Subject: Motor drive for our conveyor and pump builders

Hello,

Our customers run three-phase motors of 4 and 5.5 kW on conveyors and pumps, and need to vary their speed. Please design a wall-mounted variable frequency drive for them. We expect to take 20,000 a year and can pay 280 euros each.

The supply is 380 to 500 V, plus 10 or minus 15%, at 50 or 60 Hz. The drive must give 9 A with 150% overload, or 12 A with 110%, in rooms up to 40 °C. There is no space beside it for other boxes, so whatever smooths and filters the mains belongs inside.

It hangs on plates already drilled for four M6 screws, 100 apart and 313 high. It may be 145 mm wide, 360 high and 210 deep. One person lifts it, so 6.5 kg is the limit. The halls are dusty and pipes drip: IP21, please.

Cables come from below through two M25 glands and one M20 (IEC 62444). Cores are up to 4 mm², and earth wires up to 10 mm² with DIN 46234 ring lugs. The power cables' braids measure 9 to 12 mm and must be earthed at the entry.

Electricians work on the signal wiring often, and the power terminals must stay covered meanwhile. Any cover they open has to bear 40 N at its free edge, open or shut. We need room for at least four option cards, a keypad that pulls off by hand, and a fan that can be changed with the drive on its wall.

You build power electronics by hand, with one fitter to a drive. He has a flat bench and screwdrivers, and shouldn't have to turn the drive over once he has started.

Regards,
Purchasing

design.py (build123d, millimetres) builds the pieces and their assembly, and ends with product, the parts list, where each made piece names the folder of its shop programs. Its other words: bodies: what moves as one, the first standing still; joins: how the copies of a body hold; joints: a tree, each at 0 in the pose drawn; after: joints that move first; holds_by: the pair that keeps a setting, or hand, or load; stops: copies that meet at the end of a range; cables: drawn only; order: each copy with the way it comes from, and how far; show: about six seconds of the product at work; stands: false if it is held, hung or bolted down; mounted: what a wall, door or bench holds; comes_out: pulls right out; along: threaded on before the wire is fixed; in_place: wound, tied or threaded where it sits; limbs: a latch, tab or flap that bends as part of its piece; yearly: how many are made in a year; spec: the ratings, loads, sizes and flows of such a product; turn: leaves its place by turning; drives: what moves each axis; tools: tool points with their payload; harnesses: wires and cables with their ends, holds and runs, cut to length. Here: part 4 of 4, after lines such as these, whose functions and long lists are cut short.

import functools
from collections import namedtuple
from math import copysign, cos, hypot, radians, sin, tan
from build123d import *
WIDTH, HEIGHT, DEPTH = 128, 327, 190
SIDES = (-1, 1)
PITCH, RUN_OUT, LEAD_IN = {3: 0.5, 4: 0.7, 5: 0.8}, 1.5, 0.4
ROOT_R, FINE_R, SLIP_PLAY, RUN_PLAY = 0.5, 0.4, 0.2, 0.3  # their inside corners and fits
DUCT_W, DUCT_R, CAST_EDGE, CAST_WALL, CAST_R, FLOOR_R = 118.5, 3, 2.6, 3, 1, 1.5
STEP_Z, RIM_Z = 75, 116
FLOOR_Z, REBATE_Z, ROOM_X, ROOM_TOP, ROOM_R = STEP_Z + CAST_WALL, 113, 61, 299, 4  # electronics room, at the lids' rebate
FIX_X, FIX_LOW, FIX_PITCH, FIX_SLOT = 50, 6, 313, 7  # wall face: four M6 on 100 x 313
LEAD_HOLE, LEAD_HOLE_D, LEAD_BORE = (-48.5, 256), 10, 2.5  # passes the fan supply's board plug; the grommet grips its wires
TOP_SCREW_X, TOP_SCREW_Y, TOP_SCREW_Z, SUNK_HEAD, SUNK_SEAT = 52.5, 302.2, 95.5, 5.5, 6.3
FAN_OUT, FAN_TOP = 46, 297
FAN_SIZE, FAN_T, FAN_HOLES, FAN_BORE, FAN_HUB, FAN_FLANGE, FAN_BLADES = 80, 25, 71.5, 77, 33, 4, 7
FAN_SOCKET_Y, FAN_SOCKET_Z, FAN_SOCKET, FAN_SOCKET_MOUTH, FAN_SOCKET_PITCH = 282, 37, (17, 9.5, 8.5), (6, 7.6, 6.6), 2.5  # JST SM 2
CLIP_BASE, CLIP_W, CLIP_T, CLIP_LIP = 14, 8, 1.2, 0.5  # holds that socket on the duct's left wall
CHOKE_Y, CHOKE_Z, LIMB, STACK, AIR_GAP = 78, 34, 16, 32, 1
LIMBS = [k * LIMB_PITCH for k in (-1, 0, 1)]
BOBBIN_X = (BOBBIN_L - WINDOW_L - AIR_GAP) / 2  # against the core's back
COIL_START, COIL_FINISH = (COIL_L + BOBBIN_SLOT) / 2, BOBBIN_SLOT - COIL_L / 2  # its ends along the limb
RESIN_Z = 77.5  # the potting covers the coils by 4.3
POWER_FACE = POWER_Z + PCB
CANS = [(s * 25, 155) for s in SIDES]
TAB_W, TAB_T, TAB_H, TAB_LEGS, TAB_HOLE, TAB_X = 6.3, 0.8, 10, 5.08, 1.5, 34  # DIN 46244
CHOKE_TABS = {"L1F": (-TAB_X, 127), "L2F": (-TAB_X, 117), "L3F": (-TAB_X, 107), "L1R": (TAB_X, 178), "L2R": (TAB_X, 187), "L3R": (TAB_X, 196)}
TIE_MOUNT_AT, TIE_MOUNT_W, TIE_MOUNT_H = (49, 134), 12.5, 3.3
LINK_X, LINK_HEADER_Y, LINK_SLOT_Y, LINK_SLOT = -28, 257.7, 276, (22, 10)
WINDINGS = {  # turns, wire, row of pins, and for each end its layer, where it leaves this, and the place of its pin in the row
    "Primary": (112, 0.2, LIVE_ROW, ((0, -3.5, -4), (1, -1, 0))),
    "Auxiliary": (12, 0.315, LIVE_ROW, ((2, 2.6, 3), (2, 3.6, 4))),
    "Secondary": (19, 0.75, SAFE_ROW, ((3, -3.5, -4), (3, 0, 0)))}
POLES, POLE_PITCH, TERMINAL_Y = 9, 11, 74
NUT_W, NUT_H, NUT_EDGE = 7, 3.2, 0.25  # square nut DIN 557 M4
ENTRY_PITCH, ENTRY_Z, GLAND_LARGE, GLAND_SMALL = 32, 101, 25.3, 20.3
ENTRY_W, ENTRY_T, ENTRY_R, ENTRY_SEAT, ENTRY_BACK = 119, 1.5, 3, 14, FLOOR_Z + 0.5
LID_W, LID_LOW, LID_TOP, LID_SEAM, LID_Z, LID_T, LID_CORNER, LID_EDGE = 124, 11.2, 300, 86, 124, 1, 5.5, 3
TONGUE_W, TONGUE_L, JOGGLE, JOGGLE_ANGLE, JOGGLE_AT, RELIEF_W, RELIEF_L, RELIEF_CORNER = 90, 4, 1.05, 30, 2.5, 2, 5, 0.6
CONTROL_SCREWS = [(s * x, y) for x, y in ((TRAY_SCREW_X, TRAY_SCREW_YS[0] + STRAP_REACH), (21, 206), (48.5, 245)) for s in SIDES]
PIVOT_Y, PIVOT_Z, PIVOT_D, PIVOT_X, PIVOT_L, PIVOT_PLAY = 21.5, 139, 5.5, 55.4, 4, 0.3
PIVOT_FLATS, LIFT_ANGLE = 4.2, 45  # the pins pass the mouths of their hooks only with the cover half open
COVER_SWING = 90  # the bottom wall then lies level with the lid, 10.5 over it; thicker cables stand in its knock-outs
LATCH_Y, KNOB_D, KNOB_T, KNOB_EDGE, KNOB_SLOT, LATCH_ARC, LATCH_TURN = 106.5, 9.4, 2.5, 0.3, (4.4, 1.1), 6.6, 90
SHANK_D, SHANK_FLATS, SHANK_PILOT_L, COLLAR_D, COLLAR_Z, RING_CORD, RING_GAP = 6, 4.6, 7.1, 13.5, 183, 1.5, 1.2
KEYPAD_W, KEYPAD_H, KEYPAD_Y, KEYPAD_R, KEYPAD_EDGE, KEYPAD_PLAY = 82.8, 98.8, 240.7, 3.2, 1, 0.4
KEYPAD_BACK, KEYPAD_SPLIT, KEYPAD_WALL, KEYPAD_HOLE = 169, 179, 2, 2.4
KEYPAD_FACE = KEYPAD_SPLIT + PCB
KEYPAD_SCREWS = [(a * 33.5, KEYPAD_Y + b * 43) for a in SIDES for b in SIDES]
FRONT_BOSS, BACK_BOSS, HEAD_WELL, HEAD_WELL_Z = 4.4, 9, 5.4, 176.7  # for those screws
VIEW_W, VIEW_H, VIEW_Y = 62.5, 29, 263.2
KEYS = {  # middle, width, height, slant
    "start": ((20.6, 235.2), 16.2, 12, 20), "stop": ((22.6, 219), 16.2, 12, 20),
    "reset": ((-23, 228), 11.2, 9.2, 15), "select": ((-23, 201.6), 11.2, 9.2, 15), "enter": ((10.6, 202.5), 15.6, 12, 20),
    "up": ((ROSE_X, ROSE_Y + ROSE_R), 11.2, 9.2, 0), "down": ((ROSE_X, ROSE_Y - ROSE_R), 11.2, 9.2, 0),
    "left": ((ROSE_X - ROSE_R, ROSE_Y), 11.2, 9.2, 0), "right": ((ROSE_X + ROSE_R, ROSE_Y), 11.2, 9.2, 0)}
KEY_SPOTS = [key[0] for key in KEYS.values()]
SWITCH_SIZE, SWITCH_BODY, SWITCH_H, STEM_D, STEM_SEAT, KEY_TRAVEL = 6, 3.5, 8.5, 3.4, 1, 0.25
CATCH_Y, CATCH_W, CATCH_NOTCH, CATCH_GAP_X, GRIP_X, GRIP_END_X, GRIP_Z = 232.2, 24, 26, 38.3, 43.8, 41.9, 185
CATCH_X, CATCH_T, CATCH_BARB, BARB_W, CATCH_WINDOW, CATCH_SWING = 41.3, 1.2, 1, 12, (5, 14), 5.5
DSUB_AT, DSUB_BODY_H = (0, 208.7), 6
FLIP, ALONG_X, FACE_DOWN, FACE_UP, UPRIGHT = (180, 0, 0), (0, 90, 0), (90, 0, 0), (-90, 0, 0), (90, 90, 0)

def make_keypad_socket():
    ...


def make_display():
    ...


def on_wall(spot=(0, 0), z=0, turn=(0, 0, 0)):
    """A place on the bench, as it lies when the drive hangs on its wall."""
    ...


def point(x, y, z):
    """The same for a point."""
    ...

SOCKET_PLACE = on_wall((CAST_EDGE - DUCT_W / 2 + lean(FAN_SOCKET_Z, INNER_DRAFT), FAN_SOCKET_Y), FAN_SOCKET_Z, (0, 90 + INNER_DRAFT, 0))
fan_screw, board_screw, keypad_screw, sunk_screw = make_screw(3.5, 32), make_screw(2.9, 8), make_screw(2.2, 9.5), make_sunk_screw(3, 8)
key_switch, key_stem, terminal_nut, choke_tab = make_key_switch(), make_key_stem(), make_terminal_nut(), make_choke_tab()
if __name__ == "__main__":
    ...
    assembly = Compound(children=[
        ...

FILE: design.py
        on_wall((0, VIEW_Y), KEYPAD_FACE) * make_display(),  # Display-1
        on_wall(DSUB_AT, KEYPAD_SPLIT) * make_keypad_socket(),  # Keypad socket-1
        *[on_wall(spot, KEYPAD_FACE) * key_switch for spot in KEY_SPOTS],  # Key switch
        *[on_wall(spot, KEYPAD_FACE) * key_stem for spot in KEY_SPOTS],  # Key stem
        *[on_wall(spot, HEAD_WELL_Z, FLIP) * keypad_screw for spot in KEYPAD_SCREWS],  # Keypad screw
    ])


# ---------------------------------------------------------------- product

def made(name, material, finish, **more):
    return {name: {"folder": name.lower().replace(" ", "_"), "material": material, "finish": finish, **more}}


def bought(name, what, material, finish, grams, **more):
    return {name: {"bought": what, "material": material, "finish": finish, "grams": grams, **more}}


def copies(name, count):
    return [f"{name}-{k + 1}" for k in range(count)]


def put(what, way=None, travel=30):
    return {"put": [what] if isinstance(what, str) else what, **({"from": way, "travel": travel} if way else {})}


def wound(what):
    return {"put": [what], "in_place": "wound"}


FRONT, BACK, UP, DOWN, LEFT, RIGHT = [0, -1, 0], [0, 1, 0], [0, 0, 1], [0, 0, -1], [-1, 0, 0], [1, 0, 0]
BLUE, CHARCOAL, SHEET, ZINC, RESIN = "#93b7c6 plastic", "#33343c plastic", "galvanised steel DX51D", "zinc steel", "PC-ABS V0"
FAN, SWITCH = "axial fan 80 x 80 x 25 with closed corners and brushless motor, 24 V 4 W, 4500 rpm", "tactile dome switch 6 x 6 x 8.5, 1.6 N"
PIVOT = point(0, PIVOT_Y, PIVOT_Z)
BRACKETS = ["Left hinge bracket-1", "Right hinge bracket-1"]
CATCH_ROOT_X, CATCH_ROOT_Z = CATCH_X - CATCH_T / 2, KEYPAD_BACK + KEYPAD_WALL + SLIP_PLAY
CATCHES = {"left catch": CATCH_SWING, "right catch": CATCH_SWING}

LINK_NETS = ("+24V", "GND", "+24V", "GND", "TO_POWER", "GND", "FROM_POWER", "+3V3", "ENABLE", "FAN_ON")
FLYBACK_LAYERS = {"Primary winding-1": "Flyback former-1", "Layer tape-1": "Primary winding-1", "Inner tape-1": "Primary winding-1",  # and what each is wound on
                  "Auxiliary winding-1": "Inner tape-1", "Outer tape-1": "Auxiliary winding-1", "Secondary winding-1": "Outer tape-1"}
TERMINAL_STACK = ("Terminal nut", "Terminal", "Wire clamp", "Terminal spring washer", "Terminal screw")
FILTER_LEADS, RECTIFIER_LEADS = {"L1F": 70, "L2F": 90, "L3F": 110}, {"L1R": (45, 70), "L2R": (70, 75), "L3R": (105, 85)}  # free lengths
UNDER_BOARD, NOTCH_X, BUNDLE_D = FLOOR_Z + 4.5, 54, 5.2
PASSAGE = (46, CANS[1][1])  # between the right can and the board's boss


def coil_end(net):
    """A lead of the line choke leaves its coil on the side of its tab."""
    return BOBBIN_X + (COIL_START if CHOKE_TABS[net][0] > 0 else COIL_FINISH), CHOKE_Y - LIMBS[int(net[1]) - 1]


def choke_leads(name, nets, runs, **more):
    """From the coils, under the power board and up through a notch, to the tabs on its face."""
    ends, wires = {}, []
    for net in nets:
        phase, (x, y) = int(net[1]) - 1, CHOKE_TABS[net]
        ends[f"coil {net}"] = {"on": f"Choke coil-{3 - phase}", "by": "lead", "at": point(*coil_end(net), RESIN_Z), "out": FRONT}
        ends[f"tab {net}"] = {"on": f"Choke tab-{list(CHOKE_TABS).index(net) + 1}", "by": "flag 6.3", "at": point(x + copysign(2, x), y, POWER_FACE + TAB_H - 1.5),
                              "out": [copysign(1, x), 0, 0], "row": FRONT, "after": "Power board screw-1"}
        wires.append([net, f"coil {net}.1", f"tab {net}.1", f"AWG14 {('brown', 'black', 'grey')[phase]} PTFE 600 V", 12])
    return {"name": name, "after": "Tie mount-1", "ends": ends, "runs": runs, "wires": wires, **more}


def filter_run(net, length):
    y = CHOKE_TABS[net][1]
    return [f"coil {net}", length, point(-31, (coil_end(net)[1] + y) / 2, UNDER_BOARD), point(-44, y, UNDER_BOARD), point(-NOTCH_X, y, POWER_FACE), f"tab {net}"]


def rectifier_run(net, before, behind):
    (_, coil_y), y = coil_end(net), CHOKE_TABS[net][1]
    return [f"coil {net}", before, point(coil_y / 4 + 4, coil_y + 12, UNDER_BOARD), "tie", behind,
            point(*PASSAGE, UNDER_BOARD + (3 - int(net[1])) * BUNDLE_D / 2), point(NOTCH_X, y - 3, POWER_FACE), f"tab {net}"]


def socket_end(side):
    """The middle of the fan socket's mouth (1) or of its tail (-1)."""
    return [round(v, 2) for v in (SOCKET_PLACE * Pos(side * FAN_SOCKET[0] / 2, 0, CLIP_T + FAN_SOCKET[2] / 2)).position]


def fan_wires(first, second):
    return [[net, f"{first}.{pin}", f"{second}.{pin}", f"AWG24 {colour}", 0.17] for pin, net, colour in ((1, "+24V", "red"), (2, "FAN", "black"))]


product = {
    "name": "Three-phase variable frequency drive, 4 kW",
    "yearly": 20000,
    "pieces": {
        **made("Chassis", "aluminium A380", "#8a898e aluminium"),
        **made("Fan grille", RESIN, "#8b8e99 plastic"),
        **made("Choke core", "electrical steel M400-50A", "#4b4842 steel"),
        **made("Choke yoke", "electrical steel M400-50A", "#4b4842 steel"),
        **made("Gap spacer", "pressboard", "#c9a66b plastic"),
        **made("Bobbin", "PA6-GF30 V0", "#e6dfc8 plastic"),
        **made("Choke coil", "copper winding", "copper"),
        **made("Phase barrier", "aramid paper", "#efe6c8 plastic"),
        **made("Choke potting", "cast polyurethane", "#2b2b2e plastic"),
        **made("Capacitor seal", "rubber EPDM", "black rubber"),
        **made("Filter base", "PBT-GF30 V0", "black plastic"),
        **made("Filter core", "ceramic ferrite MnZn", "#2f6b46 plastic"),
        **made("Core cup", "PBT-GF30 V0", "#e6dfc8 plastic"),
        **made("Filter winding", "copper winding", "copper"),
        **made("Flyback core", "ceramic ferrite MnZn", "#3a3a3d ceramic"),
        **made("Flyback former", "PBT-GF30 V0", "black plastic"),
        **made("Primary winding", "copper winding", "copper"),
        **made("Auxiliary winding", "copper winding", "copper"),
        **made("Secondary winding", "copper winding", "copper"),
        **made("Layer tape", "insulation winding", "yellow plastic"),
        **made("Inner tape", "insulation winding", "yellow plastic"),
        **made("Outer tape", "insulation winding", "yellow plastic"),
        **made("Terminal housing", "PA6-GF30 V0", "black plastic"),
        **made("Terminal", "brass C260", "tin", set=True),
        **made("Wire clamp", "steel DC01", ZINC),
        **made("Shield plate", SHEET, ZINC),
        **made("Shield clamp", SHEET, ZINC),
        **made("Entry plate", SHEET, ZINC),
        **made("Power lid", SHEET, ZINC),
        **made("Lid ear", SHEET, ZINC),
        **made("Terminal lid", SHEET, ZINC),
        **made("Left hinge bracket", SHEET, ZINC),
        **made("Right hinge bracket", SHEET, ZINC),
        **made("Signal clamp", SHEET, ZINC),
        **made("Earth strap", "brass C260", "tin"),
        **made("Control tray", RESIN, BLUE),
        **made("Main cover", RESIN, BLUE),
        **made("Lower cover", RESIN, BLUE),
        **made("Relay shroud", RESIN, CHARCOAL),
        **made("Latch knob", "PA6", BLUE),
        **made("Latch cam", "PA6-GF30 V0", BLUE),
        **made("Keypad back", RESIN, CHARCOAL),
        **made("Keypad front", RESIN, CHARCOAL),
        **made("Window", "PC", "clear"),
        **made("Light guide", "PC", "white plastic"),
        **made("Key foil", "PET", "#3b3c44 plastic", flexible=True),
        **made("Power board", "FR4", "green plastic"),
        **made("Control board", "FR4", "green plastic"),
        **made("Signal card", "FR4", "green plastic"),
        **made("Relay card", "FR4", "green plastic"),
        **made("Keypad board", "FR4", "green plastic"),
        **bought("Fan frame", FAN, "PBT-GF30", "black plastic", 65),
        **bought("Fan rotor", FAN, "PBT-GF30", "black plastic", 35),
        **bought("Power module", "IGBT module 1200 V 25 A with rectifier, brake chopper and thermistor, 48 x 56.7, 95 W", "PBT-GF30", "#e4e2da plastic", 39),
        **bought("Thermal grease", "thermal grease film 0.1, 3 W/mK", "silicone", "white plastic", 0.6),
        **bought("Link capacitor", "sleeved snap-in electrolytic capacitor 1000 uF 450 V 105 C, high ripple, 35 x 80", "aluminium", "black plastic", 105),
        **bought("Large grommet", "membrane grommet M25", "rubber EPDM", "grey rubber", 4),
        **bought("Small grommet", "membrane grommet M20", "rubber EPDM", "grey rubber", 3),
        **bought("Lead grommet", "split grommet for a hole of 10, bore 2.5", "rubber EPDM", "black rubber", 0.6),
        **bought("Lid seal", "self-adhesive closed-cell EPDM sponge strip 1.5 x 1.5, 546 long", "foam", "grey rubber", 0.2),
        **bought("Tray seal", "self-adhesive closed-cell EPDM sponge strip 1.5 x 1.5, 446 long", "foam", "grey rubber", 0.16),
        **bought("Cover seal", "self-adhesive closed-cell EPDM sponge strip 1.5 x 1.5, 115 long", "foam", "grey rubber", 0.04),
        **bought("Fan socket", "receptacle JST SM 2 with crimped leads", "PA6", "black plastic", 1.2),
        **bought("Socket clip", "self-adhesive cable clip 14 x 14, for 9.5 across", "PA6", "white plastic", 0.5),
        **bought("Tie mount", "self-adhesive cable tie mount 12.5 x 12.5", "PA6", "white plastic", 0.3),
        **bought("Choke tab", "solder tab 6.3 x 0.8, DIN 46244", "brass", "tin", 0.5),
        **bought("Former pin", "tinned solder pin 0.8 x 6.8", "phosphor bronze", "tin", 0.03),
        **bought("Terminal nut", "square nut DIN 557 M4", "steel", ZINC, 0.9,
                 threads=[{"male": False, "d": 4, "pitch": PITCH[4], "from": [0, 0, 0], "to": [0, 0, NUT_H]}]),
        **bought("Terminal spring washer", "spring lock washer DIN 127 B4", "spring steel", ZINC, 0.2),
        **bought("Upper wall screw", "countersunk screw ISO 7046 M3 x 8", "steel", ZINC, 0.45,
                 threads=[{"male": True, "d": 3, "pitch": PITCH[3], "from": [0, 0, (3 - SUNK_SEAT) / 2], "to": [0, 0, -8]}]),
        **bought("Card socket", "card edge socket 2 x 10, pitch 2.54", "PBT-GF30", "black plastic", 5),
        **bought("Panel plug", "D-sub 9 male connector on a riser, 40 high", "PBT-GF30", "black plastic", 14),
        **bought("Keypad socket", "D-sub 9 female connector, upright", "PBT-GF30", ZINC, 6),
        **bought("Signal terminal", "pluggable terminal block 2 x 10, pitch 3.5, with header", "PA6", "green plastic", 16),
        **bought("Relay terminal", "coded pluggable terminal block 1 x 3, pitch 5.08, with header", "PA6", "green plastic", 6.5),
        **bought("Display", "LCD module 68 x 35 with SPI controller and LED backlight, 3.3 V 0.2 W", "glass", "#858a82 plastic", 20),
        **bought("Key switch", SWITCH, "PA6", "black plastic", 0.25),
        **bought("Key stem", SWITCH, "PA6", "black plastic", 0.08),
        **{name: {"bought": "ISO7045 M4x8"} for name in ("Module screw", "Terminal screw", "Shield plate screw", "Shield clamp screw",
                                                         "Entry plate screw", "Power lid screw", "Terminal lid screw", "Tray screw")},
        "Choke screw": {"bought": "ISO7045 M4x40"},
        "Signal clamp screw": {"bought": "ISO7045 M3x10"},
        "Power board screw": {"bought": "ISO7045 M3x8"},
        "Housing screw": {"bought": "ISO7045 M3x12"},
        "Earth screw": {"bought": "ISO7045 M5x12"},
        "Earth washer": {"bought": "ISO7089 M5"},
        "Earth spring washer": {"bought": "DIN137 M5"},
        "Choke spring washer": {"bought": "DIN137 M4"},
        "Board spring washer": {"bought": "DIN137 M3"},
        "Latch washer": {"bought": "ISO7089 M3"},
        "Module washer": {"bought": "ISO7089 M4"},
        **{name: {"bought": "CLINCH M4"} for name in ("Clinch nut", "Shield clamp nut")},
        "Signal clamp nut": {"bought": "CLINCH M3"},
        "Latch ring": {"bought": "ORING 6x1.5"},
        "Fan screw": {"bought": "TAPPING 3.5x32"},
        "Control board screw": {"bought": "TAPPING 2.9x8"},
        "Latch screw": {"bought": "TAPPING 2.9x6.5"},
        "Cover screw": {"bought": "TAPPING 2.9x9.5"},
        "Keypad screw": {"bought": "TAPPING 2.2x9.5"},
    },
    "bodies": {
        "frame": ["Chassis-1"],
        "rotor": ["Fan rotor-1"],
        "lower cover": ["Lower cover-1"],
        "latch": ["Latch knob-1", "Latch ring-1", "Latch cam-1", "Latch washer-1", "Latch screw-1"],
        "keypad": ["Keypad back-1", "Keypad front-1", "Window-1", "Key foil-1", "Light guide-1", "Keypad board-1", "Display-1",
                   "Keypad socket-1", *copies("Key switch", len(KEYS)), *copies("Keypad screw", 4)],
        **{f"{key} key": [stem] for key, stem in zip(KEYS, copies("Key stem", len(KEYS)))},
    },
    "joins": [
        ["Fan grille-1", "Chassis-1", "snap"],
        ["Main cover-1", "Control tray-1", "snap"],
        *[[bracket, "Terminal lid-1", "weld"] for bracket in BRACKETS],
        *[[ear, "Power lid-1", "weld"] for ear in copies("Lid ear", 2)],
        *[[nut, "Power lid-1", "press"] for nut in copies("Clinch nut", 4)],
        *[[nut, "Shield plate-1", "press"] for nut in copies("Shield clamp nut", 6)],
        *[[nut, "Terminal lid-1", "press"] for nut in copies("Signal clamp nut", 6)],
        *[["Gap spacer-1", stack, "glue"] for stack in ("Choke core-1", "Choke yoke-1")],
        *[[bobbin, "Choke core-1", "glue"] for bobbin in copies("Bobbin", 3)],
        *[[coil, bobbin, "glue"] for coil, bobbin in zip(copies("Choke coil", 3), copies("Bobbin", 3))],
        *[["Choke potting-1", part, "glue"] for part in ("Chassis-1", *copies("Choke coil", 3), *copies("Phase barrier", 2))],
        *[[part, "Power board-1", "solder"] for part in ("Power module-1", *copies("Link capacitor", 2), *copies("Terminal", POLES),
                                                         *copies("Choke tab", 6), *copies("Filter winding", 3), *copies("Former pin", 6))],
        *[[terminal, "Terminal housing-1", "stake"] for terminal in copies("Terminal", POLES)],
        *[["Core cup-1", part, "glue"] for part in ("Filter core-1", "Core cup-2")],
        *[[winding, part, "glue"] for winding in copies("Filter winding", 3) for part in ("Core cup-1", "Filter base-1")],
        *[["Flyback former-1", pin, "overmould"] for pin in copies("Former pin", 6)],
        *[[outer, inner, "glue"] for outer, inner in FLYBACK_LAYERS.items()],
        *[[f"{name} winding-1", f"Former pin-{2 * k + end}", "solder"] for k, name in enumerate(WINDINGS) for end in (1, 2)],
        ["Flyback core-1", "Flyback core-2", "glue"],
        *[[core, "Flyback former-1", "glue"] for core in copies("Flyback core", 2)],
        *[[pad, "Chassis-1", "glue"] for pad in ("Tie mount-1", "Socket clip-1", "Lid seal-1")],
        *[[strip, "Control tray-1", "glue"] for strip in ("Tray seal-1", "Cover seal-1")],
        ["Fan socket-1", "Socket clip-1", "snap"],
        ["Thermal grease-1", "Chassis-1", "glue"],  # it clings to the pad
        *[[part, "Control board-1", "solder"] for part in ("Panel plug-1", *copies("Card socket", 5))],
        ["Signal terminal-1", "Signal card-1", "solder"],
        *[[terminal, "Relay card-1", "solder"] for terminal in copies("Relay terminal", 2)],
        ["Relay shroud-1", "Relay card-1", "glue"],
        *[[part, "Keypad board-1", "solder"] for part in ("Display-1", "Keypad socket-1", *copies("Key switch", len(KEYS)))],
        *[[part, "Keypad front-1", "glue"] for part in ("Window-1", "Key foil-1", "Light guide-1")],
    ],
    "joints": [
        {"name": "fan", "type": "hinge", "on": "frame", "moves": "rotor", "at": point(0, FAN_TOP - FAN_T / 2, FAN_OUT), "axis": UP},
        {"name": "cover", "type": "hinge", "on": "frame", "moves": "lower cover", "at": PIVOT, "axis": RIGHT, "range": [0, COVER_SWING],
         "after": {"latch": LATCH_TURN}, "holds_by": ["Latch cam-1", "Main cover-1"]},
        {"name": "latch", "type": "hinge", "on": "lower cover", "moves": "latch", "at": point(0, LATCH_Y, COLLAR_Z), "axis": FRONT,
         "range": [0, LATCH_TURN], "holds_by": ["Latch ring-1", "Lower cover-1"]},
        {"name": "keypad", "type": "slide", "on": "frame", "moves": "keypad", "at": point(0, KEYPAD_Y, KEYPAD_BACK), "axis": FRONT,
         "range": [0, 40], "comes_out": True, "after": CATCHES},
        *[{"name": key, "type": "slide", "on": "keypad", "moves": f"{key} key", "at": point(*spot, KEYPAD_FACE + SWITCH_BODY), "axis": BACK,
           "range": [0, KEY_TRAVEL]} for key, spot in zip(KEYS, KEY_SPOTS)],
    ],
    "limbs": [{"name": name, "of": "Keypad back-1", "at": point(s * CATCH_ROOT_X, CATCH_Y, CATCH_ROOT_Z), "axis": [0, 0, -s], "range": [0, CATCH_SWING],
               "box": [[s * (CATCH_GAP_X + 4.5) + k * 4, CATCH_Y + k * (CATCH_W / 2 + 0.3), z] for k, z in ((-1, CATCH_ROOT_Z), (1, DEPTH))]}
              for name, s in zip(CATCHES, SIDES)],
    "stops": [
        {"joint": "latch", "at": 0, "between": ["Latch cam-1", "Lower cover-1"]},
        {"joint": "latch", "at": LATCH_TURN, "between": ["Latch cam-1", "Lower cover-1"]},
        {"joint": "cover", "at": 0, "between": ["Lower cover-1", "Control tray-1"]},
        *[{"joint": "cover", "at": COVER_SWING, "between": ["Lower cover-1", bracket]} for bracket in BRACKETS],
        {"joint": "keypad", "at": 0, "between": ["Keypad back-1", "Main cover-1"]},
    ],
    "drives": [{"joint": "fan", "by": ["Fan frame-1", "Fan rotor-1"], "rated": 0.004, "peak": 0.008, "speed": 27000, "brake": False}],
    "tools": [],
    # Supplies. Mains, 3 x 380 to 500 V, 12 A: terminals L1 to L3, filter, three leads to the choke, three back to the rectifier.
    # Link, 540 to 780 V: the module's inverter, to the motor at U, V, W, and its chopper, to the resistor at DC+ and R-.
    # Earth: two M5 screws in the chassis; the lids by their screws; the filter by two of the power board's;
    # the control board by the power lid, a tray screw and the strap.
    # 24 V, 1 A, from the power board's fused flyback: the fan by a socket in the duct, switched on that board; the control board by the ribbon,
    # which also carries the serial link to the motor controller and the drivers' enable; cards by their sockets; keypad by its D-sub.
    "harnesses": [
        *[choke_leads(f"Filter lead {net[:2]}", [net], [filter_run(net, length)]) for net, length in FILTER_LEADS.items()],
        choke_leads("Rectifier leads", RECTIFIER_LEADS, [rectifier_run(net, *lengths) for net, lengths in RECTIFIER_LEADS.items()],
                    holds={"tie": {"tie": "Tie mount-1", "at": point(*TIE_MOUNT_AT, FLOOR_Z + TIE_MOUNT_H + BUNDLE_D / 2), "along": UP}}),
        {"name": "Fan supply", "after": "Power board screw-1",
         "ends": {"board": {"board": "Power board-1", "ref": "J9"},
                  "socket": {"on": "Fan socket-1", "by": "lead", "at": socket_end(-1), "out": FRONT, "row": UP, "pitch": FAN_SOCKET_PITCH}},
         "holds": {"grommet": {"by": "Lead grommet-1", "at": point(*LEAD_HOLE, STEP_Z + CAST_WALL / 2), "along": FRONT}},
         "runs": [["socket", 50, point(-50, 268, 57), "grommet", 50, point(*LEAD_HOLE, POWER_FACE + 12), "board"]],
         "wires": fan_wires("board", "socket")},
        {"name": "Fan lead", "after": "Entry plate screw-1",  # plugged through the open bay, before the fan is pushed in
         "ends": {"fan": {"on": "Fan frame-1", "by": "lead", "at": point(-FAN_SIZE / 2, FAN_TOP - FAN_T + FAN_FLANGE / 2, FAN_OUT - 14), "out": LEFT},
                  "plug": {"on": "Fan socket-1", "by": "JST SM 2", "at": socket_end(1), "out": BACK, "row": UP}},
         "runs": [["fan", 80, point(-51, 256, 30), point(-51, 260, 9), "plug"]],
         "wires": fan_wires("plug", "fan")},
        {"name": "Control link", "after": "Control board screw-1",
         "ends": {"power": {"board": "Power board-1", "ref": "J8", "exit": UP, "after": "Power board screw-1"},
                  "control": {"board": "Control board-1", "ref": "J1", "exit": UP}},
         "runs": [["power", 60, point(LINK_X, LINK_SLOT_Y, LID_Z), "control"]],
         "cables": [{"kind": "ribbon 10-way", "from": "power", "to": "control",
                     "cores": [[net, str(k + 1), str(k + 1), "grey", 0.4 if net in ("+24V", "GND") else 0.02] for k, net in enumerate(LINK_NETS)]}]},
    ],
    "order": [
        put("Chassis-1"),
        *[{"group": f"coil {k}", "steps": [put(f"Bobbin-{k}"), wound(f"Choke coil-{k}")]} for k in (1, 2, 3)],
        {"group": "choke", "steps": [put("Choke core-1"), *[put(f"@coil {k}", RIGHT, 55) for k in (1, 2, 3)],
                                     put("Gap spacer-1", RIGHT), put("Choke yoke-1", RIGHT), put(copies("Phase barrier", 2), FRONT, 50)]},
        put("@choke", FRONT, 100),
        put(copies("Choke spring washer", 4), FRONT, 70),
        put(copies("Choke screw", 4), FRONT, 100),
        {"put": ["Choke potting-1"], "in_place": "poured"},
        put([*copies("Capacitor seal", 2), "Lead grommet-1", "Tie mount-1"], FRONT, 55),
        put("Socket clip-1", RIGHT),
        put("Fan socket-1", RIGHT),
        put("Thermal grease-1", FRONT, 50),
        {"group": "filter ring", "steps": [put("Core cup-1"), put("Filter core-1", FRONT), put("Core cup-2", FRONT), *map(wound, copies("Filter winding", 3))]},
        {"group": "filter", "steps": [put("Filter base-1"), put("@filter ring", FRONT, 35)]},
        {"group": "flyback", "steps": [put("Flyback former-1"), put(copies("Former pin", 6), BACK), *map(wound, FLYBACK_LAYERS),
                                       put("Flyback core-1", UP), put("Flyback core-2", DOWN)]},
        {"group": "terminal block", "steps": [put("Terminal housing-1"), *[put(copies(name, POLES), FRONT) for name in TERMINAL_STACK]]},
        {"group": "power board", "steps": [put("Power board-1"), put("@filter", FRONT), put("@flyback", FRONT), put("@terminal block", FRONT),
                                           put(copies("Choke tab", 6), FRONT), put(["Power module-1", *copies("Link capacitor", 2)], BACK)]},
        put("@power board", FRONT, 115),
        put(copies("Module washer", 2), FRONT, 60),
        put(copies("Module screw", 2), FRONT, 60),
        put(copies("Board spring washer", 4), FRONT, 50),
        put([*copies("Power board screw", 4), *copies("Housing screw", 2)], FRONT, 50),
        {"group": "shield plate", "steps": [put("Shield plate-1"), put(copies("Shield clamp nut", 6), BACK)]},
        put("@shield plate", FRONT, 50),
        put(copies("Shield plate screw", 2), FRONT, 50),
        put(copies("Shield clamp", 3), FRONT, 50),
        put(copies("Shield clamp screw", 6), FRONT, 50),
        put(copies("Earth washer", 2), FRONT, 50),
        put(copies("Earth spring washer", 2), FRONT, 50),
        put(copies("Earth screw", 2), FRONT, 50),
        {"group": "entry plate", "steps": [put("Entry plate-1"), put([*copies("Large grommet", 2), "Small grommet-1"], DOWN)]},
        put("@entry plate", DOWN),
        put(copies("Entry plate screw", 2), DOWN),
        {"group": "fan", "steps": [put("Fan grille-1"), put(["Fan frame-1", "Fan rotor-1"], DOWN), put(copies("Fan screw", 4), DOWN, 40)]},
        put("@fan", UP, 65),
        {"group": "power lid", "steps": [put("Power lid-1"), put(copies("Lid ear", 2), BACK), put(copies("Clinch nut", 4), BACK, 45)]},
        put("Lid seal-1", FRONT),
        put("@power lid", FRONT, 45),
        put(copies("Power lid screw", 2), FRONT),
        put(copies("Upper wall screw", 2), UP),
        {"group": "terminal lid", "steps": [put("Terminal lid-1"), put(copies("Signal clamp nut", 6), BACK), put(BRACKETS, FRONT),
                                            put(copies("Signal clamp", 3), FRONT), put(copies("Signal clamp screw", 6), FRONT)]},
        {"put": ["@terminal lid"], "path": [[0, 0, -TONGUE_L - 1], [0, -30, 0]]},
        put(copies("Terminal lid screw", 2), FRONT),
        {"group": "tray", "steps": [put("Control tray-1"), put("Tray seal-1", BACK)]},
        put("@tray", FRONT),
        {"group": "control board", "steps": [put("Control board-1"), put([*copies("Card socket", 5), "Panel plug-1"], FRONT)]},
        put(copies("Tray screw", 4)[1:], FRONT, 70),
        put("@control board", FRONT, 60),
        put("Earth strap-1", FRONT, 60),
        put("Tray screw-1", FRONT, 70),
        put(copies("Control board screw", len(CONTROL_SCREWS)), FRONT, 60),
        {"group": "signal card", "steps": [put("Signal card-1"), put("Signal terminal-1", RIGHT)]},
        put("@signal card", FRONT, 60),
        {"group": "relay card", "steps": [put("Relay card-1"), put(copies("Relay terminal", 2), RIGHT), put("Relay shroud-1", LEFT)]},
        put("@relay card", FRONT, 60),
        {"group": "lower cover", "steps": [put("Lower cover-1"), put("Latch knob-1", FRONT), put("Latch ring-1", BACK, 70),
                                           put("Latch cam-1", BACK, 70), put("Latch washer-1", BACK, 70), put("Latch screw-1", BACK, 70)]},
        {"put": ["@lower cover"], "turn": {"at": PIVOT, "axis": RIGHT, "angle": LIFT_ANGLE}, "path": [[0, -70, 0]]},
        put("Cover seal-1", FRONT),
        put("Main cover-1", FRONT),
        put("Cover screw-1", FRONT, 40),
        {"group": "keypad board", "steps": [
            put("Keypad board-1"), *[put(list(pair), FRONT) for pair in zip(copies("Key switch", len(KEYS)), copies("Key stem", len(KEYS)))],
            put("Display-1", FRONT), put("Keypad socket-1", BACK)]},
        {"group": "keypad", "steps": [put("Keypad front-1"), put("Light guide-1", BACK), put("@keypad board", BACK), put("Keypad back-1", BACK),
                                      put(copies("Keypad screw", 4), BACK), put("Window-1", FRONT), put("Key foil-1", FRONT)]},
        put("@keypad", FRONT),
    ],
    "show": [
        {"light": True, "seconds": 0.4},
        {"move": {"start": KEY_TRAVEL}, "seconds": 0.2},
        {"move": {"start": 0, "fan": 720}, "seconds": 0.8, "steady": True},
        {"move": {"up": KEY_TRAVEL, "fan": 1080}, "seconds": 0.4, "steady": True},
        {"move": {"up": 0, "fan": 1440}, "seconds": 0.4, "steady": True},
        {"move": {"stop": KEY_TRAVEL, "fan": 1800}, "seconds": 0.4, "steady": True},
        {"move": {"stop": 0, "fan": 1980}, "seconds": 0.5},
        {"move": {"latch": LATCH_TURN}, "seconds": 0.6},
        {"move": {"cover": COVER_SWING}, "seconds": 1.5},
        {"move": CATCHES, "seconds": 0.4},
        {"move": {"keypad": 40}, "seconds": 1.2},
    ],
    "stands": False,
    "mounted": ["Chassis-1"],
    "spec": {
        "size": [WIDTH, DEPTH, HEIGHT], "grams": 5000,
        "volts": 500, "amps": 12, "hz": 50, "ka": 50, "watts": 5500, "watts_lost": 140, "cooling": "AF", "ip": 21,
        "mates": [*[["Entry plate-1", f"gland hole M{size}", point(k * ENTRY_PITCH, ENTRY_SEAT - ENTRY_T, ENTRY_Z), DOWN]
                    for k, size in ((-1, 25), (0, 20), (1, 25))],
                  ["Chassis-1", f"holes {2 * FIX_X}"], ["Terminal-1", "screw terminal"], ["Earth screw-1", "earth screw"], ["Panel plug-1", "D-sub 9"]],
        "swap": {"pull": UP, "grip": "Chassis-1", "release": "wall screws", "live": False, "tools": True},
    },
}
